**Hand-over note: walking scorpion kit**

The customer is a toy maker with a range of science kits. It wants a six-legged scorpion robot that a child of eight or over builds at home and then plays with. Planned volume is 60,000 kits a year.

What it must do:
- Walk forwards and backwards at 40 mm/s or more on hard indoor floors, and turn on the spot. It must still start walking on half-spent cells.
- Close both pincers and strike with its tail on one command. Each claw pushes a 30 g object along the floor.
- Obey claps and coded sounds from a phone, with no radio, and notice an obstacle ahead.
- Run at 6 V on household AAA cells.

Limits:
- Built, it stays within 350 x 350 mm on the floor and 260 mm high, in every pose it drives itself into.
- Mass is at most 700 g with cells.

Children's hands:
- It survives 30 N on one foot and 8 N sideways on a claw.
- Holding a leg or an arm while it runs must neither break nor overheat anything.
- A small cross-head screwdriver is the only tool. No glue, no soldering.
- The child should see the mechanism at work in the finished robot, since that is what the kit teaches.
- EN 71-1 and EN IEC 62115 apply.

It is a mid-priced toy, and cost matters in every piece. The customer would rather pay for tooling once than for bought components in every box.

The customer has a toolroom, moulding, printing and packing lines. Its regular suppliers do electronics assembly, wire and sheet-metal work, die casting, turning, textiles, carton making, and motors and fasteners from stock.

## Design

**What the brief comes down to**

Turning on the spot means the two sides must be driven separately. Starting on half-spent cells sizes the leg gears. A child's hand, at 30 N on a foot, is five times the robot's weight of about 6 N, so it sizes the legs. At 60,000 kits a year, moulded pieces are cheap and bought ones are not.

**1. Three motors**

One motor walks each side. A third moves both arms and the tail, since they act on one command. A servo for swing and one for lift in each leg would need twelve, about 108 g at 9 g each, plus their price. A single walking motor could not turn the robot. I take the common 130-size brushed motor, wound for 6 V.

**2. Each leg is one lever through the body wall**

- A 17 mm ball sits between the two body shells. Inside it a rod reaches 17.5 mm to a crank with a 1.5 mm throw; outside, the foot stands 77 mm away. One rotation therefore both swings and lifts the foot, with no leg linkage.
- A foot sweeps 2 x 1.5 x 77 / 17.5 = 13 mm. The middle leg runs opposite to the outer two, so a turn walks 26 mm.
- Hips are 32 mm apart. Where the thighs end, 48.7 mm out and 20.6 mm thick, neighbours pass at 32 - 20.6 - 2 x 48.7 x sin 4.9° = 3 mm. A 2 mm throw would leave 0.3 mm, which the play would use up.
- The sides drift out of step. With both middle feet down, a forward tip lands on two small wheels under the front of the body.

**3. Gears that start on tired cells**

A worm drives a 62-tooth wheel on the end crank. Two 12-tooth idlers pass the turn to the other cranks, which have 20 teeth.

- With half the weight on a middle foot, its crank needs 3 N x 77 / 17.5 x 1.5 mm = 20 mN m before friction. I estimate 44 from rest, still to be tested.
- On half-spent cells the motor stalls at about 2.4 mN m. With 43% through the worm and 93% through each spur mesh, the crank gets 2.4 x 62 x 0.43 x 0.93² = 55 mN m. Fewer than 50 teeth would not start it.
- At 7,300 rpm loaded, 62 teeth give 1.96 turns a second, or 51 mm/s. More than 80 teeth would miss 40 mm/s.

One housing and one plate serve both sides, because the left unit is the right one turned end for end.

**4. Arms, tail and a clutch**

- The third worm drives a 45-tooth ring. Behind it come 56:12 and 24:10, 504:1 in all. Two equal gears mesh with each other and with the arms, so the arms close together through 25°.
- The same gear train moves a rack 8.4 mm. On the tail lever's 23 mm pitch radius that is 21°. A separate tail motor would add a bridge and a plug for no new function.
- Limit switches would not help when a child holds an arm. A fresh stalled motor would put 3.4 x 504 x 0.43 x 0.93³ = 590 mN m on the arms. At a 12 mm radius that is 49 N, about 60 MPa in the 10-tooth pinion, near acetal's yield. So the ring slips on three sprung noses, at an estimated 19 mN m closing and 28 opening. The controller simply runs the motor for a set time.
- Ribs in the shoulder hoods stop each arm's bar at both ends, so that a hand's force mostly bypasses the gears.
- Elbows are set by hand and held by friction. Tail joints have 8° of play, and the tail's weight holds the arch on its stops.

**5. Where a hand could break it**

- Knee lug: 30 N x 27.5 mm = 825 N mm on a cross-shaped section of 33 mm³, or 25 MPa.
- Crank rod: 30 x 77 / 17.5 = 132 N at its end. At its root, 11.5 mm away, that is about 27 MPa. ABS yields near 40.
- The hip ball lifts the top shell with 30 + 132 = 162 N. Screws behind the rear hips and under the shoulder hoods hold the shells shut near both ends of the row.
- Arm stop: 8 N x 150 mm / 12 mm = 100 N on a rib end of 2 x 4.4 mm, or 11 MPa. At the rib's foot, 6.5 mm lower, it bends 21 mm³ at about 31 MPa.

**6. Cells, board and wires**

- Four AAA cells lie low in a box that enters from below. Its cover has a hook and one M2.5 screw in a brass insert, captive as EN IEC 62115 asks.
- The board lies over the pincer gears. It carries three motor bridges, a microphone amplifier and a slide switch that reaches through the front window.
- Each motor draws about 0.3 A at work. The controller shuts a bridge that carries over 0.5 A for half a second, and a resettable fuse covers short circuits.
- An infrared module in the nose sees obstacles. The microphone listens through the chin.
- All leads have plugs, and none crosses a moving joint. The battery's plug is a larger kind that fits no other socket.

**Making**

- All structural and gear pieces are injection-moulded. Limbs and tail links split into half shells with mostly flat partings, so most moulds need no slides. Walls are mostly 1.5 to 2 mm, with draft.
- ABS: shells, housings and limbs.
- Acetal: cranks, gears, rack, tail lever, split pegs and wheels. It runs on ABS, polycarbonate or steel with little friction.
- Nylon: worms and arm cores. TPE: feet. Clear polycarbonate: two roof windows, the eye carrier and the gear support.
- Round 2.5 mm pegs press into six-sided holes 2.4 mm over the flats. Only the flats are crushed, so a child can press them home; the hole pins are tuned at mould try-out.
- Bought: motors, cells, contacts, steel axle pins, 22 large and 2 small tapping screws, the cover's screw, clip and insert, and the electronic components.

**Assembly**

1. Snap the wheels into the bottom shell. Build the head and screw it on.
2. Screw in the motor seat. Add the pincer motor, clutch, gears and rack, then peg the support over them.
3. Fit the battery box from below.
4. Lay each side's gears on its plate by their marks, close it with the housing and motor, and screw it down.
5. Set in the arms and tail lever by their marks, then fit the board, which would hide the arms' marks.
6. Lay in the legs. Close the top shell with six screws.
7. Build the tail from its base, then press in the windows and the plug that locks them.
8. Fit the cells and cover.

Cells change from below with one screw. To open the body, the plug, the front window and the tail base must come off first.

**Check against the brief**

The model below doesn't yet have the changes named under 30 N on a foot, the visible mechanism and the plugs. They hold up the release, as moulds and the board depend on them.

- 40 mm/s: 51 calculated on fresh cells; to be tested with slip and play.
- Turning on the spot: provided for by separate sides; to be tested, as the feet and front wheels must slip sideways.
- Starting on half-spent cells: 55 against an estimated 44 mN m; to be tested.
- Pincers and tail on one command: provided for, as one motor moves both; to be tested.
- 30 g at each claw: met by calculation. At a friction of 0.5, both need 2 x 0.15 N x 150 mm = 45 mN m; the clutch passes 19 x 11.2 x 0.93³ = 171.
- Sound commands and obstacle sensing: provided for; to be tested.
- 6 V from AAA cells: met, by 4 x 1.5 V in series.
- Size: met, at about 315 x 315 x 240 mm over the extremes of arms and tail, with the body lifted by its feet.
- 700 g: about 600 g estimated; to be weighed.
- 30 N on a foot: missed for a push forwards or backwards. Lug and rod hold an upward push by calculation. A push forwards along the floor, 36 mm below the lug, bends it at 30 MPa and twists it at about 20, together about 46, over the 40 of ABS. The lug must grow by a fifth in width and height, which brings this to about 27, and the shin's collar round it must grow too. The hip's roll pins, at about 35 MPa, have little to spare and must grow likewise. Hip sockets, shins, leg gear units and shell screws to be tested.
- 8 N on a claw: the stop rib holds by calculation; the wrist, the elbow, the shoulder post and the force that still reaches the gears are to be tested.
- Held limbs: clutch and current limit provided. With 55% through a running worm, a held leg's rod gets 3.4 x 62 x 0.55 / 1.5 = 77 N, under the 132 above; held arms get 28 x 11.2 x 0.93³ = 252 mN m, under half of 590. Heating to be tested.
- Screwdriver only, no glue or solder: met, as the factory solders the leads, presses on the worms, and fits the brass insert and the cover's clip; ease for a child to be tested.
- Visible mechanism: missed for the pincer gears and most of the leg gears. The rear window shows the rack and the leg motors, but the board hides most of the pincer gears. Motors and grey housings mostly hide the leg cranks and idlers too; the leg housings must become clear polycarbonate, and a sample must show whether enough is then seen past the motors. The gear support is clear, as a grey one would hide them even with the board gone. The board must move clear of these gears; a place for it that doesn't hide the rack has to be worked out, and its switch and leads move with it.
- EN 71-1 and EN IEC 62115: to be tested.
- Cost: not costed. The 57 moulded designs are a large tooling bill. Release needs quotes, and a target price from the customer.

A weak spot I accept: the belly clears the floor by only 5 mm as the feet change over, so thick carpet will stop it. Still open: the three motor plugs and the microphone's are alike, and only the pincer motor's has a lead of its own colour. A motor socket would put 6 V on the 3 V microphone, so its plug must become a kind that fits no other socket, and the leg motors' leads must differ in colour.

design.py (build123d, millimetres) builds the pieces and their assembly, and ends with product, the parts list, where each made piece names the folder of its shop programs. Its other words: bodies: what moves as one, the first standing still; joins: how the copies of a body hold; joints: a tree, each at 0 in the pose drawn; stops: copies that meet at the end of a range; loops: pins that close a linkage; couples: gears, screws, belts and cables; cables: drawn only; order: each copy with the way it comes from, and how far; show: about six seconds of the product at work; yearly: how many are made in a year; spec: the ratings, loads, sizes and flows of such a product; drives: what moves each axis; tools: tool points with their payload; balances: it walks, flies, swims or balances. Part 1 of 3:

FILE: design.py
"""Six-legged scorpion robot kit: two motors walk it, a third closes its pincer arms and strikes with its tail.
x points forward, y to the robot's left; the origin lies on the floor under the middle hips."""

import functools
import math

from build123d import *


# ---------------------------------------------------------------- sizes
FULL = 99                       # a blend that takes up half of each side
WALL, LIMB_WALL = 2.0, 1.5
PLAY = 0.2                      # on the diameter of moulded running fits
PILOT, CLEAR, SINK, BOSS, TUBE = 2.25, 2.9, 5.6, 5.4, 8.4      # for 2.6 tapping screws
PEG_HOLE, PEG, PEG_LONG, PEG_BOSS = 2.4, 2.5, 2.9, 4.8          # round pegs pressed into six-sided holes; the core pins are tuned at try-out
SNAP_D, SNAP_GRIP, SNAP_COLLAR, EAR = 4.8, 5.1, 0.8, 8.4        # split pegs and the ears that they join
LINE = 0.25                     # depth of panel lines

# Body. Rows: x, floor (y, z), widest line (y, z), lower crease (y, z), upper crease (y, z), crown z.
SEAM_Z = 32
BODY_SEAM = [(-99, 62), (-45, SEAM_Z), (130, SEAM_Z)]
BODY_ROWS = [(-87, (10, 54.1), (14, 55.3), (13, 55.9), (9, 56.3), 56.5),
             (-85, (27, 24), (36, 54.2), (33, 69), (21, 75), 77),
             (-72, (37, 9), (43.5, 47), (39.5, 72), (26, 80), 82),
             (-54, (39.5, 5.5), (45, 37), (40, 72), (26.5, 79.5), 82),
             (-52, (39, 5), (43.8, 35.9), (39, 71.5), (26, 78.5), 81.5),
             (-24, (42, 5), (45, SEAM_Z), (41.5, 64), (31, 72), 77.5),
             (20, (42, 5), (45, SEAM_Z), (42, 54), (35.5, 64.3), 74),
             (60, (40.5, 5), (44, SEAM_Z), (41, 47), (34.5, 56.5), 68),
             (100, (32.5, 5), (37, SEAM_Z), (35, 39), (28, 45.5), 53.5),
             (120.5, (25.5, 5.5), (31, SEAM_Z), (29.5, 38), (23, 44), 48.5),
             (121.5, (15, 30.8), (20, SEAM_Z), (19, 32.6), (14, 33), 33.2)]
BODY_BLEND, BODY_FLOW = (4, 3, 2.5, 2.5, FULL), (0, FULL, FULL, 0.7, 0.7, FULL, FULL, FULL, FULL, 3, 0)
WAISTLINE = [(-52, 59), (-29, 51.5), (0, 47), (36, 45.5)]
REAR_WINDOW = [(-25, 12), (-22, 29.5), (-5, 35), (54, 35), (52, 19), (48, 13)]
FRONT_WINDOW = [(70, 12), (64, 20), (61, 34.5), (84, 31), (107, 25), (109, 10)]
WINDOW_FRAME = [(-28.4, 13), (-25, 32), (-6, 37.3), (35.5, 37.3)]
ARMOUR = [(37, 46), (49, 44.3), (61, 42.8), (73, 41.6), (85, 40.7), (97, 40), (116.5, 39)]      # the frame widens down to this line (x, z)
WINDOW_PROUD, WINDOW_SEAT, LEDGE, BLISTER = 0.6, 1.0, 2.2, 2
REAR_BLISTERS = [[(18, s * 21.5), (29, s * 21), (29, s * 26), (18, s * 28.5)] for s in (1, -1)] + [[(40, -3), (40, 3), (15, 13), (11.5, 0), (15, -13)]]
FRONT_BLISTERS = [[(91, s * 14), (102, s * 15), (102, s * 23), (91, s * 26)] for s in (1, -1)]
REAR_WINDOW_PEGS, FRONT_WINDOW_PEGS = [(-17, 25, 72), (47.5, 29, 61)], [(67.5, 27, 57), (104, 9, 49.5)]      # x, y, height of the roof
PLUG, PLUG_PEG = [(46.5, 10.5), (54, 16.5), (63, 16.5), (71.5, 10)], (59, 8, 66.5)
NOTCHES = [(-49, -42, 24, 69), (-19, -10, 37.2, 60), (1, 7, 37.2, 55), (28, 34, 37.2, 50), (96.5, 105, 24.5, 39.5)]      # x from, x to, inner y, lower z
TAIL_SLOT, TAIL_PAD = (-79, -35, 2.6), (-83, -35, 21)
CHEEK = (66, 87, 15.5, 0.8)      # the recess under each shoulder: x from, x to, top, depth
FRONT_SCREW, REAR_SCREW = (101, 19.5, SEAM_Z), (-69, 30, 61)      # x, y, height at which the shells meet
HOOD_SCREW = (57.8, 48.5, 28.5)      # from under each shoulder hood; with the rear screws it holds the shells shut round the hip balls
WHEEL_AT, WHEEL_D, WHEEL_W, AXLE_D = (111.5, 18), 11, 5, 2.6

# Head, in rows like the body's.
HEAD_X, HEAD_Z, HEAD_DIP, HEAD_WALL = 121, 39, 0.26, 1.6
HEAD_ROWS = [(122.5, (23, 14.5), 29, (22, 46), 50.5), (138, (19.5, 14.5), 23.3, (17, 41.5), 44.5),
             (139, (20, 14), 24.3, (17.5, 42), 44.3), (171.5, (10, 14.5), 13, (10, 31.5), 33)]
HEAD_PLATE, HEAD_PLATE_ROUND, HEAD_PLATE_PEGS = [(123.5, 20.5), (150, 12), (160, 5)], (1.5, 20, 7, 7, 20, 1.5), [(128, 16, 45), (154, 0, 39)]
EYE = [(134.2, 38), (152.3, 32.2), (152.6, 30.8), (151.5, 26), (136.5, 25), (133.5, 35.7)]
LENS = (145, 29.6, 6.4)      # x, z, diameter
HEAD_SCREW, NECK_SCREW, NECK_W = (130, 12, 29), (113, 0, 17.5), 14
SENSOR_AT, SENSOR_FACE = (172.3, 0, 25), (14, 7.5)
LED_AT, MIC_AT, SOUND_HOLE = (149, 0, 28), (140.5, 0, 23), 4.4      # the microphone listens through the chin

# Leg gear unit: x along the body, y up from the crank axes, z outward from the middle of the body.
HIP_PITCH, HIP_Y, HIP_BALL, COLLAR_D, COLLAR_END = 32, 47.5, 17, 25, 51.5
CRANK_TEETH, IDLER_TEETH, WHEEL_TEETH = 20, 12, 62      # the wheel's count starts the legs on half-spent cells
WORM_MODULE, WORM_D, WORM_HUB, WORM_THIN, WHEEL_THIN = 0.6, 4.8, 5.5, 0.14, 0.12      # thinned so that the thread has 0.14 of backlash in straight teeth
WORM_PITCH, WHEEL_R = math.pi * WORM_MODULE, WHEEL_TEETH * WORM_MODULE / 2
THROW, CRANK_BALL, CRANK_BALL_Z, JOURNAL, CRANK_STUB, STUB_END = 1.5, 7.2, 30, 16, 12.6, 25.8      # neighbouring legs pass 3 apart, 1 with all play taken up
IDLER_X, AXLE, DISH_R = (HIP_PITCH / 2, -HIP_PITCH / 2), 4, WHEEL_R + 1.1
WHEEL_Z, GEAR_Z, BACK_Z, PLATE_Z, POCKET_Z = (25.5, 29.5), (31, 35), (29.1, 30.7), (35.3, 36.9), (23.6, 25.2)
UNIT_HALF, UNIT_EARS, EAR_Z = 13.3, [(-19, 12.5), (-14, -12.5), (10.5, -12.5), (51.6, 13.1)], 31
UNIT_LUGS, LUG_Y, UNIT_RESTS = [(-37.5, 22.5), (59.5, 27)], (-11, -9.2), (-28, 0, 28)
MOTOR_D, MOTOR_FLAT, MOTOR_LONG, WORM_REACH, WORM_START = 20, 15, 25, 16.5, 2.5
LEG_MOTOR = (HIP_PITCH - WORM_REACH, WHEEL_R + WORM_D / 2, sum(WHEEL_Z) / 2)
FOOT_PHASE = {"right": (180, 0, 180), "left": (0, 180, 0)}      # two tripods; front, middle, rear; 0 is forward, 90 lifted

# Legs.
THIGH_RISE, KNEE, KNEE_PIN, ROLL_PIN = 3, 62.5, 7, 2.6
ROD_NECK, ROD_ROOT, ROD_BLADE, SPINE, SPINE_TOP = 5.8, 9.2, 4, 3.2, 4.7
LUG, LUG_BLADE = (6, 4), (3.6, 7)      # width and height of the two bars of its cross
THIGH = [(-2, 0), (-2, 5), (3, 6.5), (7.3, 6.5), (8, 11.2), (11.5, 11.5), (12, 12.7), (48.7, 10.3), (49.5, 0)]
SHIN = [(-11, 10), (-11, -7), (-1, -18), (8.5, -33.4), (20.5, -33.4), (16, -12), (8.5, 12)]
SHIN_THICK, FOOT_AT, FOOT_D, FOOT_HIGH = (8, 6), (14.5, -33.4), 10.5, 2.65

# Pincer gear block
SHOULDER_X, ARM_TEETH = 69, 24
GEAR_Y, SHOULDER_Y = ARM_TEETH / 2, 1.5 * ARM_TEETH
RING_TEETH, HUB_TEETH, BIG_TEETH, FINE, RACK_TEETH, PINION_TEETH = 45, 12, 56, 0.5, 16, 10
RING_R = RING_TEETH * WORM_MODULE / 2
SEAT_Z, RING_Z, BIG_Z, RACK_Z, ARM_GEAR_Z, SUPPORT_Z = (11, 12.5), (16.5, 20.5), (21, 23.5), (26.3, 29.3), (29.7, 34.3), (35, 36.6)
RACK_HALF, RACK_ENDS, RACK_FRAME, AXLE_PIN = 3.25, (-58.5, 99.5), (-24.3, 23.3, 12), 2
GEAR14_Y = 1 - RACK_HALF - RACK_TEETH / 2
GEAR14 = (SHOULDER_X + math.sqrt(((ARM_TEETH + PINION_TEETH) / 2) ** 2 - (GEAR14_Y + GEAR_Y) ** 2), GEAR14_Y)
ARM_MOTOR = (SHOULDER_X - WORM_REACH, RING_R + WORM_D / 2 - GEAR_Y, sum(RING_Z) / 2)
BLOCK_PEGS, BLOCK_SCREWS, HAT_Z = [(49, -15), (50, 22), (88, 16), (101, 8.2)], [(37, -15), (77, 20), (101, -6)], 16
ARM_SWING = (-7, 18)      # open and closed; with its elbow on the inner stop a claw ends 5 from the nose
RACK_STROKE = [math.radians(a) * ARM_TEETH / PINION_TEETH * RACK_TEETH / 2 for a in ARM_SWING]      # rearward
MARK, MARK_DEEP = 1.2, 0.3      # dots and lines by which the gears are timed

# Arms.
ARM_Z, BAR_THICK, BAR_W, ARM_POST, UPPER_ARM = 24.5, 4.4, 9, 5.4, 102
BAR_Z = ARM_Z - BAR_THICK / 2
ARM_STOPS, STOP_LONG = (12, 13.5), 8      # the ribs that stop the bar, open and closed: how far from the shoulder, and their length
POST_CORE = (35.3, 3.6)      # y and diameter of the hole that cores each shoulder's boss from below, clear of the flank
HOOD, HOOD_Z, HOOD_GAP = [(52, 28), (87.5, 28), (87.5, 46), (76, 57), (53, 58)], (16, 39), (19.5, 35.5)
ARM_ANGLE, FOREARM_ANGLE = {"right": 24, "left": 16.5}, {"right": 48, "left": 14.5}      # ahead of crosswise; inward of ahead
ARM_COVER = [(21.5, 0), (22, 10), (28, 10.8), (28.5, 12.5), (76.5, 12.3), (81.5, 8.3), (82, 7), (84.5, 6.9), (85, 0)]
ARM_PEGS, ELBOW_POST, WRIST = (38, 68), 8, 23
FOREARM, CUFF, ELBOW_RANGE = [(-17.5, 12.5, 13.3), (8, 12, 12.3), (27, 10.4, 10.3)], (40, 1.3), (66, 94)      # x, half width, half height; end, how far proud
FINGER = [(17, 6), (17, -6), (44, -6), (56, -12), (70, -5), (74, 5), (88.5, 14.5), (86, 18), (66, 15.5), (48, 21), (40.8, 15), (40.8, 6)]
FINGER_HALF = 4
CLAW = [(41, 11), (41.5, -27), (70, -30.5), (96, -23.5), (105.5, 0), (99.5, 7), (91, -7), (73, -7), (56, 10)]
CLAW_HIGH, CLAW_PEGS, CLAW_HEEL = (12, 8.5), [(48.5, 3.5), (57.5, -4.5), (50.5, -16.5), (91, -15)], (56, 4, 29)      # heel: x, y, diameter

# Tail. Each link: barrel diameter, then the next pin (along, inward), its collar's diameter and its bend.
LEVER_TEETH, LEVER_SECTOR, LEVER_THICK, LEVER_W, TRUNNION, SHUTTER = 46, range(-2, 6), 4, 9, 4, (16, 19)
TAIL_PIVOT = (-50, RACK_Z[1] + 1.25 + LEVER_TEETH / 2)
TAIL_FOOT, TAIL_BASE_PEGS = (-71, 81.5), (14, 31)
CLAMP_PEGS = [(10, 9), (31, 9)]      # beside the lever, at the ends of the ribs that clamp it
TAIL = [(35, (56, 4), 23.5, 18), (33.5, (50, 8.8), 23, 32.5), (32, (51, 8.8), 22, 32.5), (30, (46.5, 7.8), 21, 32.5), (28, (42.5, 7.5), 20, 37)]
TAIL_PLAY, TAIL_PIN, COLLAR_LIP = 8, 3.2, 4
STINGER_ROWS = [(4, (6, -7), 9, (6, 7)), (5.5, (11.5, -16), 16, (12, 12)), (21, (13, -23), 18.5, (14, 16.5)), (33, (11.5, -21), 16.5, (13, 13.5)),
                (43, (9, -15.5), 13, (10.5, 6)), (55, (6.5, -8), 8.8, (7.2, 3)), (68, (4, -1.4), 5, (4, 1.4))]      # x, back (y, z), half width, face (y, z)

# Battery box and board
BOX_X, BOX_HALF, BOX_Z, BOX_WALL = (-29.2, 23.2), 23.1, (6.8, 19.5), 1.3
CELL_PITCH, CELL_Z, BOX_SCREW, COVER_SCREW = 10.8, 12.6, (0, 27.6, 9), (-33.2, 14, 9.2)
STRIP, CONTACT_W, GROOVE, TAB_W = 0.4, 8.8, 0.5, 3      # AAA contacts, stamped from one strip, and the grooves that they slide into
INSERT_D, INSERT_LONG, CLIP_D, CLIP_THICK, CLIP_ROOM, CAPTIVE_NECK = 3.5, 4, 4.5, 0.5, 1.2, 1.9      # the cover's M2.5 screw is captive (EN IEC 62115), by a DIN 6799 clip
BOARD, BOARD_Z, BOARD_THICK, BOARD_HOLE = [(53, 22.8), (88, 22.8), (94.5, 14.5)], 39.5, 1.6, (56.5, 19.5)
SWITCH_AT = (78, -18.8)
# The battery's plug is the larger kind: it carries all three motors, and fits no other socket.
JST = {"PH": (2, 2, (4.5, 1.95, 6), 7.5), "XH": (3, 2.5, (5.75, 2.45, 7), 9.8)}      # amperes, pitch, header (width, ends, height), height with its plug
JST_PIN, JST_ROW, JST_TAIL = {"PH": (0.5, 0.75), "XH": (0.64, 1)}, -0.55, 3.4      # pin and its hole; where the row lies in the header; length below it
SOCKETS = {"Battery plug": ("XH", 2, 57, -11.3), "Right motor plug": ("PH", 2, 57, -3.5), "Pincer motor plug": ("PH", 2, 57, 3.5), "Left motor plug": ("PH", 2, 57, 10.5),
           "Sensor plug": ("PH", 5, 89.5, -8), "Microphone plug": ("PH", 2, 89.5, 2), "LED plug": ("PH", 3, 89.5, 10)}      # series, poles, x, y
SIDES = {"right": -1, "left": 1}


# ---------------------------------------------------------------- shapes that many pieces share
def both(half):
    """A closed outline from its half on the side of +y."""
    return [(p[0], -p[1], *p[2:]) for p in half] + [p for p in reversed(half) if p[1]]


def pairs(spots):
    """Each spot and its twin across the middle."""
    return [(p[0], s * p[1], *p[2:]) for p in spots for s in ((1, -1) if p[1] else (1,))]


def polar(r, degrees, about=(0, 0)):
    return about[0] + r * math.cos(math.radians(degrees)), about[1] + r * math.sin(math.radians(degrees))


def inset(outline, d):
    """The outline with every side moved inward by d."""
    points = [Vector(*p) for p in outline]
    turn = math.copysign(1, sum(a.cross(b).Z for a, b in zip(points, points[1:] + points[:1])))
    normals = [Vector(0, 0, turn).cross(b - a).normalized() for a, b in zip(points, points[1:] + points[:1])]
    moved = [p + (normals[i - 1] + normals[i]) * (d / (1 + normals[i - 1].dot(normals[i]))) for i, p in enumerate(points)]
    return [(p.X, p.Y) for p in moved]


def rounded(outline, r=0.0, z=0.0):
    """A closed wire through the outline; r is the radius of all corners, or of each."""
    points, runs = [Vector(*p, z) for p in outline], []
    for i, p in enumerate(points):
        radius, a, b = r[i] if isinstance(r, (tuple, list)) else r, points[i - 1] - p, points[(i + 1) % len(points)] - p
        half = math.radians(a.get_angle(b)) / 2
        leg = min(radius / math.tan(half), 0.45 * a.length, 0.45 * b.length)
        middle = (a.normalized() + b.normalized()).normalized() * (leg * (1 - math.sin(half)) / math.cos(half)) if radius else None
        runs.append((p + a.normalized() * leg, p + middle, p + b.normalized() * leg) if radius else (p,))
    edges = []
    for run, after in zip(runs, runs[1:] + runs[:1]):
        edges += [Edge.make_three_point_arc(*run)] if len(run) > 1 else []
        edges.append(Edge.make_line(run[-1], after[0]))
    return Wire(edges)


def prism(outline, z0, z1, r=0.0, draft=1.0):
    """A drafted extrusion: the outline lies at its root z0 and shrinks toward z1."""
    if not draft:
        return Solid.extrude(Face(rounded(outline, r, z0)), (0, 0, z1 - z0))
    return Solid.make_loft([rounded(outline, r, z0), rounded(inset(outline, abs(z1 - z0) * math.tan(math.radians(draft))), r, z1)], True)


def slab(outline, z0, mid, z1, r=0.0, draft=1.0):
    """An extrusion that is drafted both ways from its parting at mid."""
    return Solid.make_loft([rounded(inset(outline, abs(z - mid) * math.tan(math.radians(draft))), r, z) for z in (z0, mid, z1)], True)


def oblong(x0, x1, y0, y1):
    return [(x0, y0), (x1, y0), (x1, y1), (x0, y1)]


def block(x0, x1, y0, y1, z0, z1, r=0.0, draft=1.0):
    return prism(oblong(x0, x1, y0, y1), z0, z1, r, draft)


def brick(x0, x1, y0, y1, z0, z1):
    return block(x0, x1, y0, y1, z0, z1, draft=0)


def rib(x0, x1, y0, y1, z0, z1, draft=0.6):
    """A drafted wall that has these sizes at its free end z1."""
    return prism(oblong(x0, x1, y0, y1), z1, z0, draft=-draft)


def post(x, y, z0, z1, d, draft=1.0):
    """A boss, or a core pin, of diameter d at its free end z1."""
    at, long = Plane((x, y, z0), x_dir=(0.6, 0.8, 0), z_dir=(0, 0, z1 - z0)), abs(z1 - z0)
    return Solid.make_cone(d / 2 + long * math.tan(math.radians(draft)), d / 2, long, at) if draft else Solid.make_cylinder(d / 2, long, at)


def bore(x, y, z0, z1, d, draft=1.0):
    """A cored hole of diameter d at its mouth z0."""
    return post(x, y, z0, z1, d - 2 * abs(z1 - z0) * math.tan(math.radians(draft)), draft)


def pin(x, y, z0, z1, d, lead=0.0):
    """A cylinder, with a lead-in chamfer at its end z1."""
    if not lead:
        return post(x, y, z0, z1, d, 0)
    long = abs(z1 - z0)
    return Plane((x, y, z0), x_dir=(0, 0, z1 - z0), z_dir=(0.6, 0.8, 0)) * turned([(0, 0), (0, d / 2), (long - lead, d / 2), (long, d / 2 - lead), (long, 0)])


def turned(profile, r=0.0):
    """A profile (x, radius) revolved about X."""
    radii = [r if p[1] else 0 for p in profile] if not isinstance(r, (tuple, list)) else r
    return Solid.revolve(Plane((0, 0, 0), x_dir=(1, 0, 0), z_dir=(0, 0.8, 0.6)) * Face(rounded(profile, radii)), 360, Axis.X)


def sunk(profile, d):
    """A turned profile with its surface moved inward by d; its ends stay on the axis."""
    return [(x, max(y, 0) if p[1] else 0) for (x, y), p in zip(inset(profile + [(x, -y) for x, y in profile[-2:0:-1]], d), profile)]


def ball(x, y, z, d):
    return Plane((x, y, z), x_dir=(0.6, 0.8, 0), z_dir=(0, 0, 1)) * Solid.make_sphere(d / 2)


def across(outline, y0, y1, r=0.0):
    """An outline (x, z) extruded along Y."""
    return Plane.XZ * prism(outline, -y0, -y1, r, 0)


def beside(line, side, far=150):
    """All that lies above (1) or below (-1) a line of points (x, z)."""
    return across([*line, (line[-1][0], side * far), (line[0][0], side * far)], -far, far)


def half(side, z=0.0):
    return brick(-150, 150, -150, 150, z, z + side * 150)


def one(shape):
    """The result of a boolean as one shape."""
    return Compound(shape) if isinstance(shape, list) else shape


def less(shape, *tools):
    return one(shape.cut(*tools))


def common(a, b):
    return one(a.intersect(b))


def spans(points, blend, closed):
    """Control points of the straight runs and the rounded corners of a polygon."""
    n, out = len(points), []
    leg = lambda i, j: points[i] + (points[j] - points[i]) * (0.5 if blend[i] == FULL else min(blend[i] / (points[j] - points[i]).length, 0.45))
    for i in range(n):
        j = (i + 1) % n
        if blend[i]:
            out.append([leg(i, i - 1), points[i], leg(i, j)])
        if (closed or j) and not blend[i] == blend[j] == FULL:
            out.append([leg(i, j), leg(j, i)])
    return out


def patches(strips, blend):
    """A solid of smooth faces through strips of two or three rings, closed flat at both ends."""
    strips = [[spans(ring, blend, True) for ring in strip] for strip in strips]
    faces = [Face.make_bezier_surface(list(net)) for strip in strips for net in zip(*strip)]
    caps = [Face(Wire([Edge.make_bezier(*s) for s in ring])) for ring in (strips[0][0], strips[-1][-1])]
    return Solid(Shell(faces + caps))


def sculpt(rings, blend, flow):
    """A smooth loft inside a cage of rings; blend rounds each ring's corners, flow rounds the loft at each ring."""
    columns = [spans(column, flow, False) for column in zip(*rings)]
    return patches([list(zip(*strip)) for strip in zip(*columns)], blend)


def shrink(rings, d):
    """A cage along X with its surface moved inward by d."""
    out = []
    for k, ring in enumerate(rings):
        end, moved = (k == 0) - (k == len(rings) - 1), []
        for i, p in enumerate(ring):
            runs = [(b[i] - a[i]).normalized() for a, b in zip(rings[max(k - 1, 0):k + 1], rings[max(k, 1):k + 2])]
            way = sum(runs, Vector()) / len(runs)
            a, b = (way.cross(q).normalized() for q in (p - ring[i - 1], ring[(i + 1) % len(ring)] - p))
            moved.append(p + (Vector(end * d, 0, 0) if end else (a + b) * (d / (1 + a.dot(b)) / way.length)))
        out.append(moved)
    return out


def ring(x, corners):
    """A cross-section from its corners (y, z) on the side of +y, listed from below."""
    return [Vector(x, y, z) for y, z in corners] + [Vector(x, -y, z) for y, z in reversed(corners)]


def pillow(outline, blend, high, edge, sink=0.0, draft=1.5):
    """A flat-topped half shell's body on z = 0, with drafted sides and a rounded edge; its height and the edge's radius vary with (x, y)."""
    rings = []
    for p, q in zip(outline, inset(outline, 1)):
        top, r, lean = high(*p) - sink, max(edge(*p) - sink, 0.6), math.tan(math.radians(draft))
        foot, side, corner, flat = (Vector(*p) + (Vector(*q) - Vector(*p)) * (sink + d) for d in (0, lean * (top - r), lean * top, lean * top + r))
        heights = (-1.0 if sink > 0 else 0, top - r, high(corner.X, corner.Y) - sink, high(flat.X, flat.Y) - sink)
        rings.append([v + Vector(0, 0, z) for v, z in zip((foot, side, corner, flat), heights)])
    rings = list(zip(*rings))
    return patches([rings[:2], rings[1:]], blend)


def frame(outline, z0, z1, r=0.0, wide=0.6):
    """A panel line round an outline."""
    inner = [max(each - wide, 0) for each in (r if isinstance(r, tuple) else [r] * len(outline))]
    return less(prism(outline, z0, z1, r, 0), prism(inset(outline, wide), z0, z1, inner, 0))


def hoop(x, y, z0, z1, d, wide=0.6):
    return less(pin(x, y, z0, z1, d), pin(x, y, z0, z1, d - 2 * wide))


def dot(x, y, z, side=1):
    """A timing dot in a face at z that looks to that side."""
    return pin(x, y, z + side * 0.1, z - side * MARK_DEEP, MARK)


def band(inner, outer, start, end):
    """A piece of a flat ring between two angles."""
    arc = lambda r: Edge.make_three_point_arc(*(polar(r, a) for a in (start, (start + end) / 2, end)))
    return Face(Wire([arc(outer), Edge.make_line(polar(outer, end), polar(inner, end)), arc(inner), Edge.make_line(polar(inner, start), polar(outer, start))]))


def pegs(spots, side, z=0.0):
    """Pegs that stand out of the half on that side."""
    return [pin(x, y, z + side, z - side * PEG_LONG, PEG, 0.3) for x, y in spots]


def six_sided(profile):
    """A peg's hole along Z, through (z, half its width over the flats). The round peg touches only the six flats, and crushes them."""
    return Solid.make_loft([Wire.make_polygon([(*polar(r / math.cos(math.radians(30)), 15 + 60 * k), z) for k in range(6)]) for z, r in profile], True)


def sockets(spots, side, deep, z=0.0):
    """Holes for pegs in the half on that side: a straight seat with a lead-in, cored on to the wall."""
    seat, r = PEG_LONG, PEG_HOLE / 2
    hole = six_sided([(-1, r + 0.4), (-0.1, r + 0.25), (0.3, r), (seat, r), (deep, r - 0.02 * (deep - seat))])
    return [Plane((x, y, z), z_dir=(0, 0, side)) * hole for x, y in spots]


def studs(spots, hole=False):
    """Pegs under a cover, or their holes: a taper down from the roof at z, then a straight grip."""
    r = PEG / 2
    if hole:
        return [Plane(spot, z_dir=(0, 0, -1)) * six_sided([(-8, r + 0.42), (1.5, r + 0.06), (1.7, PEG_HOLE / 2), (6, PEG_HOLE / 2)]) for spot in spots]
    stud = turned([(-8, 0), (-8, r + 0.35), (1.7, r), (4.2, r), (4.5, r - 0.3), (4.5, 0)])
    return [Plane(spot, x_dir=(0, 0, -1), z_dir=(0.6, 0.8, 0)) * stud for spot in spots]


def tooth_edges(n, module, thin, which, phase=0.0):
    """Involute teeth of 20 degrees, thinned for backlash; tooth 0 lies at the phase."""
    involute = lambda a: math.tan(a) - a
    pitch = n * module / 2
    base, root, tip = pitch * math.cos(math.radians(20)), pitch - 1.25 * module, pitch + 0.9 * module
    spread = lambda r: math.degrees((math.pi * module / 2 - thin) / 2 / pitch + involute(math.radians(20)) - involute(math.acos(min(base / r, 1))))
    edges, last = [], None
    for k in which:
        at = lambda r, s: Vector(*polar(r, phase + k * 360 / n + s * spread(r)))
        flank = (max(base, root), (max(base, root) + tip) / 2, tip)
        edges += [Edge.make_line(last, at(root, -1))] if last else []
        edges += [Edge.make_line(at(root, -1), at(base, -1))] if base > root else []
        edges += [Edge.make_three_point_arc(*(at(r, -1) for r in flank)), Edge.make_line(at(tip, -1), at(tip, 1)), Edge.make_three_point_arc(*(at(r, 1) for r in flank[::-1]))]
        edges += [Edge.make_line(at(base, 1), at(root, 1))] if base > root else []
        last = at(root, 1)
    return edges


def gear_face(n, module=1.0, thin=0.12, which=None, phase=0.0):
    """The outline of a gear, or of a sector with only some of its teeth."""
    edges = tooth_edges(n, module, thin, which or range(n), phase)
    path = [edges[-1] @ 1, *([Vector()] if which else []), edges[0] @ 0]
    return Face(Wire(edges + [Edge.make_line(a, b) for a, b in zip(path, path[1:])]))


def rack_gaps(first, count, pitch_line, way, thin=0.12):
    """Outlines (x, height) of the gaps of a module 1 rack whose teeth point that way."""
    wide = lambda h: math.pi / 4 + thin / 2 + h * math.tan(math.radians(20))
    return [[(first + k * math.pi + s * wide(h), pitch_line + way * h) for s, h in ((-1, 1.2), (-1, -1.25), (1, -1.25), (1, 1.2))] for k in range(count)]


def meshed(phase, n, other, toward):
    """The phase of a gear of so many other teeth that lies toward that angle from a gear of n teeth."""
    return toward + 180 + (((toward - phase) * n / 360 + 0.5) % 1) * 360 / other


# ---------------------------------------------------------------- body
@functools.cache
def body_skin(depth=0.0):
    rings = [ring(x, [floor, wide, lower, upper, (0.5 * upper[0], crown)]) for x, floor, wide, lower, upper, crown in BODY_ROWS]
    return sculpt(shrink(rings, depth) if depth else rings, BODY_BLEND + BODY_BLEND[::-1], BODY_FLOW)


def hips():
    """A plane at each hip ball, x outward."""
    return [Plane((k * HIP_PITCH, s * HIP_Y, SEAM_Z), x_dir=(0, s, 0), z_dir=(0, 0, 1)) for s in (1, -1) for k in (1, 0, -1)]


def collars():
    r, end = COLLAR_D / 2, COLLAR_END - HIP_Y
    return [at * turned([(-7, 0), (-7, r + 0.6), (end - 1.2, r), (end, 7), (end, 0)], (0, 0, 1, 0, 0)) for at in hips()]


def collar_marks():
    """Two slots in the top of each collar."""
    floor = turned([(-7, 0), (-7, COLLAR_D / 2 + 0.3), (5, COLLAR_D / 2 - 0.4), (5, 0)])
    return [at * less(block(-0.4, 1, s * 1, s * 4.2, 9, 15, 0.5, 0), floor) for at in hips() for s in (1, -1)]


def flank(x, z):
    """The body's half width."""
    return max(hit.Y for hit, _ in body_skin().find_intersection_points(Axis((x, 0, z), (0, 1, 0))))


def cheeks():
    x0, x1, top, deep = CHEEK
    wall = [(x, flank(x, top) - deep) for x in (x0, (x0 + x1) / 2, x1)]
    return [prism([(x, s * y) for x, y in [*wall, (x1, 50), (x0, 50)]], top, 0, 0, -1) for s in (1, -1)]


def hip_sockets():
    """The room for each hip ball, for its crank rod, and for the pins that keep it from rolling."""
    socket = ball(0, 0, 0, HIP_BALL + 0.3).fuse(turned([(-9, 0), (-9, 8), (-4, 7.2), (-4, 0)]), brick(-6, 2.6, -11, 11, -ROLL_PIN / 2 - 0.2, ROLL_PIN / 2 + 0.2))
    return [at * socket for at in hips()]


def hoods(depth=0.0):
    """The bulges over the shoulders."""
    out = []
    for s in (1, -1):
        level = lambda d, z: [Vector(*p, z) for p in inset([(x, s * y) for x, y in HOOD], depth + d)]
        low, high, edge = HOOD_Z[0] + depth, HOOD_Z[1] - depth, 4.5 - depth
        rings = [level(edge + 0.5, low), level(0.5, low), level(0.4, low + edge), level(0, SEAM_Z - 0.6), level(0.15, high - edge), level(0.2, high), level(edge + 0.2, high)]
        out.append(patches([rings[:3], rings[2:4], rings[3:5], rings[4:]], (0, 0, FULL, FULL, 7 - depth)))
    return out


def fairings():
    """Flat pads ahead of the hoods."""
    return [common(body_skin(-WINDOW_PROUD), across(oblong(80, 99, SEAM_Z - 9, SEAM_Z + 7), s * 30, s * 50, (0, 7, 7, 0))) for s in (1, -1)]


def arm_gaps():
    """The openings in which the arms swing."""
    outline = lambda s: [(SHOULDER_X - 9, s * 44), (SHOULDER_X + 8, s * 42), (SHOULDER_X + 21, s * 41), (SHOULDER_X + 21, s * 62), (SHOULDER_X - 11, s * 62)]
    return [slab(outline(s), HOOD_GAP[0], SEAM_Z - 1, HOOD_GAP[1], draft=2) for s in (1, -1)]


def arm_stops():
    """Ribs in each hood that the arm's bar meets at both ends of its swing: they take a hand's force off the gears"""
    stop = lambda r, t: rib(r - WALL / 2, r + WALL / 2, t * (BAR_W / 2 + 0.05), t * (BAR_W / 2 + STOP_LONG), 5, BAR_Z + BAR_THICK)
    return [arm_at(side) * Rot(0, 0, -s * end) * stop(r, t) for side, s in SIDES.items() for end, r, t in zip(ARM_SWING, ARM_STOPS, (s, -s))]


def unit_spots():
    """Where the lugs of the two leg units are screwed down."""
    return [(-s * x, s * y) for s in (-1, 1) for x, y in UNIT_LUGS]


def box_outline(more=0.0):
    """The battery box in plan, with the lobe for its cover's screw."""
    (x0, x1), (x, y, _) = BOX_X, COVER_SCREW
    return inset([(x0, -BOX_HALF), (x1, -BOX_HALF), (x1, BOX_HALF), (x0, BOX_HALF), (x0, y + 4), (x - 3.8, y + 4), (x - 3.8, y - 4), (x0, y - 4)], -more)


def make_bottom_shell():
    px, pz = TAIL_PIVOT
    stop, lug_z, wheel_x = RACK_FRAME[0] - RACK_STROKE[1] - 0.05, SEAM_Z + LUG_Y[0], WHEEL_AT[0]
    # Bosses, rack guide, braced bearing walls and rests for the leg units inside
    inside = [post(x, y, 5, z, BOSS) for x, y, z in pairs([FRONT_SCREW]) + [NECK_SCREW]]
    inside += [post(x, y, 5, z, TUBE, 0.7) for x, y, z in pairs([REAR_SCREW])]
    inside += [post(x, y, 5, lug_z, BOSS) for x, y in unit_spots()] + [post(x, y, 5, HAT_Z, BOSS) for x, y in BLOCK_SCREWS]
    inside += [post(SHOULDER_X, s * SHOULDER_Y, 5, BAR_Z - 0.1, 8) for s in (1, -1)]
    bearings = [wall for s in (1, -1) for wall in (rib(px - 6, px + 6, s * 3.9, s * 5.3, 5, pz + 2), rib(px + 3.4, px + 4.6, s * 5, s * 11, 5, pz - 1))]
    inside += bearings + [rib(px, stop, s * 3.6, s * 5, 5, RACK_Z[1] + 1) for s in (1, -1)]
    inside += [rib(x - 0.6, x + 0.6, s * 31.6, s * 47, 5, SEAM_Z - UNIT_HALF) for x in UNIT_RESTS for s in (1, -1)]
    inside += [rib(x - 0.6, x + 0.6, -4, 4, 5, RACK_Z[0] - 0.1) for x in (px - 3, stop - 3)]
    inside += [rib(x - 5, x + 5, y - math.copysign(5, y), y + math.copysign(5, y), 5, z + 1.6) for x, y, z in pairs([BOX_SCREW])]
    inside += [post(x, y, 5, z + 9.2, BOSS) for x, y, z in pairs([BOX_SCREW])] + [rib(wheel_x - 2.8, wheel_x + 2.8, y - 7.2, y + 7.2, 5, 8.4) for _, y in pairs([WHEEL_AT])]
    in_hoods = [post(x, y, 5, z, TUBE) for x, y, z in pairs([HOOD_SCREW])] + arm_stops()
    with BuildPart() as shell:
        add(body_skin())
        add(fairings())
        add(collars() + hoods())
        add([block(wheel_x - 7.4, wheel_x + 7, y - 5, y + 5, 6.8, 3.2, 2.5, 3) for _, y in pairs([WHEEL_AT])])      # wheel forks
        add([beside(BODY_SEAM, 1), *cheeks()], mode=Mode.SUBTRACT)
        add(less(body_skin(WALL).fuse(*hoods(WALL)), *inside, *in_hoods), mode=Mode.SUBTRACT)
        add([post(x, y, 29, z, TUBE, 0.7) for x, y, z in pairs([REAR_SCREW])])
        add([common(wall, half(1, 31)) for wall in bearings])
        add([post(SHOULDER_X, s * SHOULDER_Y, BAR_Z - 1, ARM_GEAR_Z[1] + 2.2, ARM_POST, 0.75) for s in (1, -1)])
        add(hip_sockets() + [less(gap, *in_hoods) for gap in arm_gaps()], mode=Mode.SUBTRACT)
        # Trunnion slots, the neck's notch and the battery opening
        add(across([(px - TRUNNION / 2 - 0.1, pz - TRUNNION / 2 - 0.1), (px + TRUNNION / 2 + 0.1, pz - TRUNNION / 2 - 0.1), (px + 2.3, pz + 5), (px - 2.3, pz + 5)], -7, 7, (2.1, 2.1, 0, 0)), mode=Mode.SUBTRACT)
        add(rib(117, 126, -NECK_W / 2 - 0.2, NECK_W / 2 + 0.2, 40, NECK_SCREW[2] - 0.1, 1), mode=Mode.SUBTRACT)
        add(prism(box_outline(0.25), 4, 12, 0, 0.6), mode=Mode.SUBTRACT)
        add([block(x - 3.7, x + 3.7, y - math.copysign(6, y), y + math.copysign(3.7, y), 4, z) for x, y, z in pairs([BOX_SCREW])], mode=Mode.SUBTRACT)
        # Wheel slots, with keyholes that the axles snap into
        add([block(wheel_x - 6, wheel_x + 6, y - WHEEL_W / 2 - 0.35, y + WHEEL_W / 2 + 0.35, 2, 14, 0, 0.6) for _, y in pairs([WHEEL_AT])], mode=Mode.SUBTRACT)
        add([Plane.XZ * pin(wheel_x, WHEEL_D / 2, y - 6, y + 6, AXLE_D + 0.15) for _, y in pairs([WHEEL_AT])], mode=Mode.SUBTRACT)
        add([across([(wheel_x - 1.7, 2), (wheel_x + 1.7, 2), (wheel_x + 1.15, 4.8), (wheel_x - 1.15, 4.8)], y - 6, y + 6) for _, y in pairs([WHEEL_AT])], mode=Mode.SUBTRACT)
        # Screw holes and coring
        holes = [bore(x, y, z + 0.5, z - 12, PILOT, 0.8) for x, y, z in pairs([FRONT_SCREW])] + [bore(*NECK_SCREW[:2], 18, 8, PILOT)]
        holes += [bore(x, y, lug_z + 0.5, lug_z - 10, PILOT) for x, y in unit_spots()] + [bore(x, y, HAT_Z + 0.5, HAT_Z - 9.3, PILOT) for x, y in BLOCK_SCREWS]
        holes += [bore(x, y, z - 0.5, z + 10, PILOT) for x, y, z in pairs([BOX_SCREW])]
        holes += [h for x, y, z in pairs([REAR_SCREW, HOOD_SCREW]) for h in (post(x, y, 4, z - 2, SINK, 0.7), pin(x, y, z - 3, z + 1, CLEAR))]
        holes += [h for s in (1, -1) for h in (post(SHOULDER_X, s * POST_CORE[0], 4, BAR_Z - 2, POST_CORE[1]), post(SHOULDER_X, s * SHOULDER_Y, 38, BAR_Z, 2.4))]
        add(holes, mode=Mode.SUBTRACT)
    return shell.part


def window_tabs():
    return pairs(REAR_WINDOW_PEGS + FRONT_WINDOW_PEGS)


def waistline():
    # The line along both flanks is a ledge with an upright wall, as a groove would lock in the mould
    line = Wire.make_polygon([(x, 0, z) for x, z in WAISTLINE], close=False)
    spots = [line @ (0.01 + 0.098 * k) for k in range(11)]
    ledge = [(p.X, flank(p.X, p.Z) - 0.35) for p in spots] + [(spots[-1].X, 50), (spots[0].X, 50)]
    return [less(common(prism([(x, s * y) for x, y in ledge], 30, 68, 0, 0), beside(WAISTLINE, 1)), *collars()) for s in (1, -1)]


def make_top_shell():
    px, pz = TAIL_PIVOT
    # Bosses, keepers and locating tabs inside
    inside = [post(x, y, 95, z, BOSS) for x, y, z in pairs([REAR_SCREW])] + [post(x, y, 60, z, TUBE) for x, y, z in pairs([FRONT_SCREW])]
    inside += [post(x, y, z + 12, z - 5, PEG_BOSS) for x, y, z in window_tabs() + pairs([PLUG_PEG])]
    inside += [rib(px - 1.7, px + 1.7, s * 4.2, s * 5.6, 95, pz + TRUNNION / 2 + 0.1) for s in (1, -1)]
    inside += [rib(px - 0.6, px + 0.6, s * 5, s * 10, 95, pz + 3) for s in (1, -1)]
    inside += [post(SHOULDER_X, s * SHOULDER_Y, 70, ARM_GEAR_Z[1] + 0.2, 8) for s in (1, -1)]
    inside += [rib(x - 0.7, x + 0.7, s * 41, s * 47, 60, SEAM_Z - 1) for x in (-HIP_PITCH / 2, HIP_PITCH / 2) for s in (1, -1)]
    inside += [rib(x - BOSS, x, y - WALL, y + WALL, HOOD_Z[1], SEAM_Z - 1) for x, y, _ in pairs([HOOD_SCREW])]
    with BuildPart() as shell:
        add(body_skin())
        add(fairings())
        add(collars() + hoods())
        add(common(body_skin(-WINDOW_PROUD), prism(both(WINDOW_FRAME + [(x, flank(x, z)) for x, z in ARMOUR]), 34, 95, 0, 0.6)))
        add(common(body_skin(-1.6), block(TAIL_PAD[0], TAIL_PAD[1], -TAIL_PAD[2], TAIL_PAD[2], 62, 95, 3, 2)))
        add([common(body_skin(-2.3), block(TAIL_PAD[0] + 4, TAIL_PAD[1] - 3, s * 11, s * 16, 62, 95, 2, 0)) for s in (1, -1)])
        add(beside(BODY_SEAM, -1), mode=Mode.SUBTRACT)
        add(less(body_skin(WALL).fuse(*hoods(WALL)), *inside), mode=Mode.SUBTRACT)
        add([rib(x - 0.7, x + 0.7, s * 41, s * 42.4, SEAM_Z + 0.5, SEAM_Z - 2.5) for x in (-HIP_PITCH / 2, HIP_PITCH / 2) for s in (1, -1)])
        add(hip_sockets() + arm_gaps(), mode=Mode.SUBTRACT)
        add([post(x, y, HOOD_Z[1] - WALL / 2, z, BOSS) for x, y, z in pairs([HOOD_SCREW])])
        # Window rebates and the armour notches
        recesses = [prism(both(w), 38, 95, 1.5, 0) for w in (REAR_WINDOW, FRONT_WINDOW)]
        recesses += [rib(x0, x1, s * y, s * 50, 95, z, 2) for x0, x1, y, z in NOTCHES for s in (1, -1)]
        add([less(r, body_skin(WINDOW_SEAT)) for r in recesses], mode=Mode.SUBTRACT)
        tabs = [pin(x, y, 30, 99, 8) for x, y, _ in window_tabs()] + [pin(x, y, 30, 99, TUBE + 2) for x, y, _ in pairs([FRONT_SCREW])]
        add([less(prism(inset(both(w), LEDGE), 39, 95, 1, 0), *tabs) for w in (REAR_WINDOW, FRONT_WINDOW)], mode=Mode.SUBTRACT)
        add(rib(TAIL_SLOT[0], TAIL_SLOT[1], -TAIL_SLOT[2], TAIL_SLOT[2], 95, 62, 1), mode=Mode.SUBTRACT)
        # The line along the flanks, marks on the collars, and panels on the shoulder hoods
        add(waistline() + collar_marks(), mode=Mode.SUBTRACT)
        add([frame(oblong(SHOULDER_X - 8, SHOULDER_X + 4, s * 45.5, s * 49.5), HOOD_Z[1] - LINE, HOOD_Z[1] + 0.1, 1) for s in (1, -1)], mode=Mode.SUBTRACT)
        holes = studs(window_tabs() + pairs([PLUG_PEG]), hole=True)
        holes += [bore(x, y, z - 0.5, z + 13, PILOT, 0.8) for x, y, z in pairs([REAR_SCREW])]
        holes += [bore(x, y, z - 0.5, HOOD_Z[1] - 1.7, PILOT, 0.8) for x, y, z in pairs([HOOD_SCREW])]
        holes += [h for x, y, z in pairs([FRONT_SCREW]) for h in (post(x, y, 60, z + 2, SINK), pin(x, y, z - 1, z + 3, CLEAR))]
        holes += [bore(SHOULDER_X, s * SHOULDER_Y, ARM_GEAR_Z[1], 44, ARM_POST + 0.2) for s in (1, -1)]
        add(holes, mode=Mode.SUBTRACT)
    return shell.part


def blisters(outlines, depth=0.0):
    return [common(body_skin(depth - WINDOW_PROUD - BLISTER), prism(inset(outline, depth), 40, 95, 2 - depth, 0)) for outline in outlines]


def window(outline, spots, panels, raised, openings=()):
    with BuildPart() as pane:
        add(common(body_skin(-WINDOW_PROUD), prism(inset(both(outline), 0.2), 38, 95, 1.5, 0)))
        add([common(body_skin(-WINDOW_PROUD - 0.7), p) for p in panels] + blisters(raised))
        add(body_skin(WINDOW_SEAT - 0.05), mode=Mode.SUBTRACT)
        add(blisters(raised, LIMB_WALL), mode=Mode.SUBTRACT)
        add([common(stud, body_skin(0.0)) for stud in studs(pairs(spots))])
        if openings:
            add(list(openings), mode=Mode.SUBTRACT)
    return pane.part


def make_rear_window():
    panels = [frame(oblong(-13, -3, -22, 22), 50, 95, 2, 1.4)]
    arch = [(8, 0), (12, 17), (12, 31), (14, 31), (14, 19.5), (44, 17), (44, 15), (13.8, 16.5), (9.8, 0)]
    panels += [prism([(x, s * y) for x, y in outline], 50, 95, 0, 0) for outline in (arch, [(19, 31), (44, 24), (44, 25.5), (19, 32.5)]) for s in (1, -1)]
    return window(REAR_WINDOW, REAR_WINDOW_PEGS, panels, REAR_BLISTERS)


def make_front_window():
    x, y = SWITCH_AT
    panels = [frame(oblong(x - 9, x + 9, s * y - 6, s * y + 6), 40, 95, 1, 1.3) for s in (1, -1)]
    panels += [block(79, 87.5, -10, 10, 40, 95, 1.5, 0), frame(oblong(89.3, 93.7, -6, 6), 40, 95, 2, 1.2), block(96, 97.3, -16, 16, 40, 95, 0, 0)]
    return window(FRONT_WINDOW, FRONT_WINDOW_PEGS, panels, FRONT_BLISTERS, [block(x - 7.5, x + 7.5, y - 4.5, y + 4.5, 40, 95, 1, 0)])


def make_cover_plug():
    """Presses into the crossbar and locks both windows."""
    x, top = PLUG_PEG[0], -WINDOW_PROUD - 1.3
    marks = [frame(both([(x - 7, 11), (x + 2, 11), (x + 2, 4), (x + 7, 4)]), 50, 95), *[pin(x - 3, s * 7, 50, 95, 2) for s in (1, -1)]]
    with BuildPart() as plug:
        add(common(body_skin(top), prism(both(PLUG), 50, 95, 1.5, 0)))
        add([less(mark, body_skin(top + LINE)) for mark in marks], mode=Mode.SUBTRACT)
        add(body_skin(-WINDOW_PROUD - 0.05), mode=Mode.SUBTRACT)
        add([common(stud, body_skin(-WINDOW_PROUD - 0.7)) for stud in studs(pairs([PLUG_PEG]))])
    return plug.part


def make_wheel():
    r, w = WHEEL_D / 2, WHEEL_W / 2
    with BuildPart() as wheel:
        add(Rot(0, 90, 0) * turned([(-w, 0), (-w, r - 0.7), (0, r), (w, r - 0.7), (w, 0)], (0, 0.8, 6, 0.8, 0)))
        add([hoop(0, 0, s * 0.8, s * 4, 7.6, 1.8) for s in (1, -1)], mode=Mode.SUBTRACT)
        add([pin(0, 0, 0, s * (w + 2.4), AXLE_D, 0.3) for s in (1, -1)])
    return wheel.part


# ---------------------------------------------------------------- head
def head_seam(x):
    return HEAD_Z - HEAD_DIP * (x - HEAD_X)


HEAD_SEAM = [(x, head_seam(x)) for x in (95, 200)]


@functools.cache
def head_skin(depth=0.0):
    rings = [ring(x, [floor, (wide, head_seam(x)), upper, (0.5 * upper[0], crown)]) for x, floor, wide, upper, crown in HEAD_ROWS]
    end = lambda x, w: ring(x, [(0.8 * w, head_seam(x) - 1.2), (w, head_seam(x)), (0.9 * w, head_seam(x) + 0.8), (0.5 * w, head_seam(x) + 1.2)])
    rings = [end(HEAD_ROWS[0][0] - 0.8, 18), *rings, end(HEAD_ROWS[-1][0] + 0.8, 6)]
    return sculpt(shrink(rings, depth) if depth else rings, (2.5, 1.2, 2, FULL, FULL, 2, 1.2, 2.5), (0, 1, 0.3, 0.3, 3, 0))


def sensor_window(more=0.0):
    (x, _, z), (w, h) = SENSOR_AT, SENSOR_FACE
    return Plane((x - 4, 0, z), x_dir=(0, 1, 0), z_dir=(1, 0, 0)) * block(-w / 2 - more, w / 2 + more, -h / 2 - more, h / 2 + more, 0, 6, 2.6 + more, 0)


def eyes(more=0.0):
    return [across(inset(EYE, -more), s * 12, s * 30, 1) for s in (1, -1)]


def neck_notch():
    return rib(119, 125.5, -NECK_W / 2 - 0.05, NECK_W / 2 + 0.05, 60, NECK_SCREW[2] + 1.8, 1)

def make_lower_head():
    nx, _, nz = NECK_SCREW
    inside = [post(x, y, 10, z, TUBE) for x, y, z in pairs([HEAD_SCREW])]
    inside += [rib(SENSOR_AT[0] - 6.6, SENSOR_AT[0] - 5.2, s * 5.5, s * 7.5, 10, SENSOR_AT[2] + 1) for s in (1, -1)]
    inside += [rib(SENSOR_AT[0] - 6, SENSOR_AT[0], -0.6, 0.6, 10, SENSOR_AT[2] - 5.1)]
    with BuildPart() as head:
        add(head_skin())
        add(beside(HEAD_SEAM, 1, 250), mode=Mode.SUBTRACT)
        add(less(head_skin(HEAD_WALL), *inside), mode=Mode.SUBTRACT)
        add(block(nx - 4, 124, -NECK_W / 2, NECK_W / 2, nz, nz + 1.8, (2, 0, 0, 2), 0))      # tongue
        add([neck_notch(), sensor_window(0.1), *eyes(0.1), pin(nx, 0, 10, 25, CLEAR), pin(*MIC_AT[:2], 10, 20, SOUND_HOLE)], mode=Mode.SUBTRACT)
        add([h for x, y, z in pairs([HEAD_SCREW]) for h in (post(x, y, 10, z - 2, SINK), pin(x, y, z - 3, z + 1, CLEAR))], mode=Mode.SUBTRACT)
        add([common(rib(nx - 3, 133, s * 5.6, s * 6.85, 15, nz + 7.5), beside([(100, nz + 1), (123.2, nz + 1), (124, 15.4), (140, 15.4)], 1)) for s in (1, -1)])      # its ribs
    return head.part


def make_upper_head():
    spots = pairs(HEAD_PLATE_PEGS)
    inside = [post(x, y, 60, z - 5, PEG_BOSS) for x, y, z in spots]
    nose_pad = less(prism(both([(156, 8), (166, 5)]), 30, 60, (0, 6, 6, 0), 0), prism(inset(both(HEAD_PLATE), -0.2), 25, 65, HEAD_PLATE_ROUND, 0))
    with BuildPart() as head:
        add(head_skin())
        add(common(head_skin(-0.5), nose_pad))
        add([common(head_skin(-0.6), prism([(123.2, s * 21), (125.4, s * 20.5), (125.4, s * 26.6), (123.2, s * 27.2)], 36, 60, 0, 0)) for s in (1, -1)])      # lips at the back
        add(less(head_skin(HEAD_WALL), *inside), mode=Mode.SUBTRACT)
        add(beside(HEAD_SEAM, -1, 250), mode=Mode.SUBTRACT)
        add([common(post(x, y, 60, z, BOSS), head_skin(HEAD_WALL / 2)) for x, y, z in pairs([HEAD_SCREW])])
        add(common(rib(LED_AT[0] + 1.1, LED_AT[0] + 2.5, -1.2, 1.2, 60, LED_AT[2] + 1.15), head_skin(HEAD_WALL / 2 - 0.1)))      # keeps the LED down
        add([sensor_window(0.1), *eyes(0.1), prism(both([(126.5, 7), (135, 7), (136, 11), (149, 6)]), 36, 60, 1, 0)], mode=Mode.SUBTRACT)
        add(studs(spots, hole=True) + [bore(x, y, z - 0.5, z + 13, PILOT, 0.8) for x, y, z in pairs([HEAD_SCREW])], mode=Mode.SUBTRACT)
    return head.part


def make_head_plate():
    vee, holes = [(130.5, 10), (150, 4.5), (150, -4.5), (130.5, -10), (130, -6), (140, -3.5), (140, 3.5), (130, 6)], [(126.8, -11.5, 3.6), (126.8, 11.5, 1.8)]
    bosses = [pin(*holes[0][:2], 33, 60, holes[0][2] + 2), block(130.5, 137, -2.2, 2.2, 33, 60, 2, 0)]
    with BuildPart() as plate:
        add(common(head_skin(-1.4), prism(both(HEAD_PLATE), 33, 60, HEAD_PLATE_ROUND, 0)))
        add(common(head_skin(-2.2), prism(vee, 33, 60, (0.6, 0.6, 0.6, 0.6, 0.6, 3.5, 3.5, 0.6), 0)))
        add([common(head_skin(-1.8), boss) for boss in bosses])
        add([less(pin(152, s * 7, 33, 60, 2.6), head_skin(-1.05)) for s in (1, -1)], mode=Mode.SUBTRACT)
        add(head_skin(-0.05), mode=Mode.SUBTRACT)
        add([common(stud, head_skin(-0.7)) for stud in studs(pairs(HEAD_PLATE_PEGS))])
        add(common(post(MIC_AT[0] + 2, -1, 60, MIC_AT[2] + 2.85, 2), head_skin(-0.7)))      # keeps the microphone down
        add([pin(x, y, 40, 60, d) for x, y, d in holes], mode=Mode.SUBTRACT)
    return plate.part


def carrier_room(more=0.0):
    level = lambda rear, front, z: Wire.make_polygon([(x, s * (y + more), z(x)) for x, y, s in ((131, rear, -1), (156, front, -1), (156, front, 1), (131, rear, 1))])
    return Solid.make_loft([level(17.9, 11.3, lambda x: 17.4 - more), level(22.1, 15.3, head_seam), level(22.4, 15.7, lambda x: 45)], True)


def make_eye_carrier():
    """A clear strap that lies in the lower head: its ends are the eyes, its cups hold the LED and the microphone."""
    cups = [post(*LED_AT[:2], 10, LED_AT[2], 7.4), post(*MIC_AT[:2], 10, MIC_AT[2] + 2.4, 8.4), rib(MIC_AT[0], LED_AT[0], -2.2, 2.2, 10, MIC_AT[2] + 2)]
    with BuildPart() as carrier:
        add(common(head_skin(HEAD_WALL + 0.1), across([(135.5, 10), (153.5, 10), (154.2, head_seam(154.2) - 0.1), (134.8, head_seam(134.8) - 0.1)], -30, 30)))
        add([common(head_skin(-0.1), eye) for eye in eyes()])
        add([common(head_skin(-0.3), Plane.XZ * pin(*LENS[:2], s * 12, s * 30, LENS[2])) for s in (1, -1)])
        add(less(carrier_room(), *cups), mode=Mode.SUBTRACT)
        add(Pos(LED_AT) * Rot(0, 90, 0) * turned([(-1, 0), (-1, 2.65), (3.4, 2.52), (3.6, 2.485), (6.5, 2.485), (9.2, 2.4), (9.2, 0)]), mode=Mode.SUBTRACT)
        add([pin(*MIC_AT[:2], 30, MIC_AT[2], 5.97), post(*MIC_AT[:2], 30, 14, SOUND_HOLE)], mode=Mode.SUBTRACT)
    return carrier.part


# ---------------------------------------------------------------- leg gear unit
def make_worm():
    """Single start, right hand; its thread passes +X at WORM_REACH from the motor's face."""
    root, tip, end, steps, last = WORM_D / 2 - 1.25 * WORM_MODULE, WORM_D / 2 + 0.9 * WORM_MODULE, WORM_REACH + 5.8, 8, 20
    wide = lambda r: WORM_PITCH / 4 - WORM_THIN / 2 - (r - WORM_D / 2) * math.tan(math.radians(20))
    rings = []
    for k in range(-last, last + 1):
        drop, out = (tip - root + 0.1) * (abs(k) == last), 2 / (1 + math.cos(math.pi / steps) ** 2)
        rings.append([Vector(*polar((r - drop * f) * out, k * 360 / steps), WORM_REACH + k * WORM_PITCH / steps + s * wide(r))
                      for r, s, f in ((root - 0.3, -1, 0.3), (tip, -1, 1), (tip, 1, 1), (root - 0.3, 1, 0.3))])
    with BuildPart() as worm:
        add(Rot(0, -90, 0) * turned([(WORM_START, 0), (WORM_START, WORM_HUB / 2), (9.6, WORM_HUB / 2), (11, root), (end - 0.3, root), (end, root - 0.3), (end, 0)]))
        add(sculpt(rings, (0, 0, 0, 0), (0, *[FULL] * (len(rings) - 2), 0)))
        add(pin(0, 0, 0, 9.7, 1.94), mode=Mode.SUBTRACT)
    return worm.part


def crank(worm_wheel):
    """A cup with an off-centre socket for the leg's ball; the socket lies toward +X, the timing marks of both ends toward -X."""
    floor, mouth = WHEEL_Z[1] + 0.8 if worm_wheel else GEAR_Z[0] + 1.4, CRANK_BALL_Z + 3.2
    tube = [post(THROW, 0, 28, mouth, CRANK_BALL + 2.4), rib(THROW, JOURNAL, -4.3, 4.3, 28, mouth)]
    with BuildPart() as gear:
        with BuildSketch(Plane.XY.offset(GEAR_Z[1])):
            add(gear_face(CRANK_TEETH))
        extrude(amount=(WHEEL_Z[1] if worm_wheel else GEAR_Z[0]) - GEAR_Z[1])
        add(pin(0, 0, GEAR_Z[1], PLATE_Z[1] + 0.4, JOURNAL, 0.3))
        add(less(post(0, 0, 40, floor, JOURNAL - 2.8), *tube), mode=Mode.SUBTRACT)
        if worm_wheel:
            with BuildSketch(Plane.XY.offset(WHEEL_Z[0])):
                add(gear_face(WHEEL_TEETH, WORM_MODULE, WHEEL_THIN))
            extrude(amount=WHEEL_Z[1] - WHEEL_Z[0])
            add(pin(0, 0, 20, WHEEL_Z[0] + 2.2, 2 * WHEEL_R - 5), mode=Mode.SUBTRACT)
            add(pin(0, 0, STUB_END + 0.5, POCKET_Z[0] - 0.2, AXLE, 0.3))
        add(pin(0, 0, WHEEL_Z[1] if worm_wheel else GEAR_Z[0], STUB_END, CRANK_STUB, 0.3))
        add([pin(THROW, 0, 36, STUB_END + 1.3, CRANK_BALL + PLAY), post(THROW, 0, mouth + 0.1, mouth - 0.5, CRANK_BALL + PLAY, 45)], mode=Mode.SUBTRACT)
        add([brick(-JOURNAL / 2 - 1, -JOURNAL / 2 + 2, -MARK / 2, MARK / 2, PLATE_Z[1] - 0.2, 40), bore(-4.1, 0, STUB_END - 0.5, floor - 1.5, 2)], mode=Mode.SUBTRACT)
    return gear.part


def make_crank_gear():
    return crank(False)


def make_worm_crank():
    return crank(True)


def make_idler():
    """It runs on an axle of the plate, which passes through the whole width of its teeth"""
    with BuildPart() as idler:
        with BuildSketch(Plane.XY.offset(GEAR_Z[0])):
            add(gear_face(IDLER_TEETH))
        extrude(amount=GEAR_Z[1] - GEAR_Z[0])
        with Locations((0, 0, GEAR_Z[1])):
            Hole((AXLE + PLAY) / 2)
        chamfer(idler.edges(Select.LAST).filter_by(GeomType.CIRCLE), 0.2)
    return idler.part


def make_split_peg():
    """Snaps through two ears; it lies along X."""
    r, c = SNAP_D / 2, SNAP_COLLAR / 2
    grip = c + SNAP_GRIP + 0.15
    side = [(c, r + 0.8), (c, r), (grip, r), (grip + 0.1, r + 0.42), (grip + 0.5, r + 0.42), (grip + 1.6, r - 0.3), (grip + 1.7, 0)]
    with BuildPart() as peg:
        add(turned([(-x, y) for x, y in side[::-1]] + side))
        add([slab(oblong(s * 1.4, s * 9, -0.75, 0.75), -4, 0, 4, 0.5, -1) for s in (1, -1)], mode=Mode.SUBTRACT)
        add([brick(s * (grip - 0.5), s * 9, -4, 4, t * (r - 0.5), t * 4) for s in (1, -1) for t in (1, -1)], mode=Mode.SUBTRACT)
    return peg.part


def unit_outline(front):
    return oblong(-HIP_PITCH - UNIT_HALF, front, -UNIT_HALF, UNIT_HALF)


def cradle():
    """The room of the leg motor's can: x from, x to, y from, y to, z of its floor."""
    x, y, z = LEG_MOTOR
    return x - MOTOR_LONG - 0.1, x + 0.1, y - MOTOR_D / 2 - 0.1, y + MOTOR_D / 2 + 0.1, z - MOTOR_FLAT / 2 - 0.05


def u_slot(x, z, wide, top):
    """The outline of a slot with a round end about (x, z), which widens toward its mouth."""
    way = math.copysign(1, top - z)
    return [(x - wide / 2, z - way * wide / 2), (x + wide / 2, z - way * wide / 2), (x + wide / 2 + 0.02 * abs(top - z), top), (x - wide / 2 - 0.02 * abs(top - z), top)]
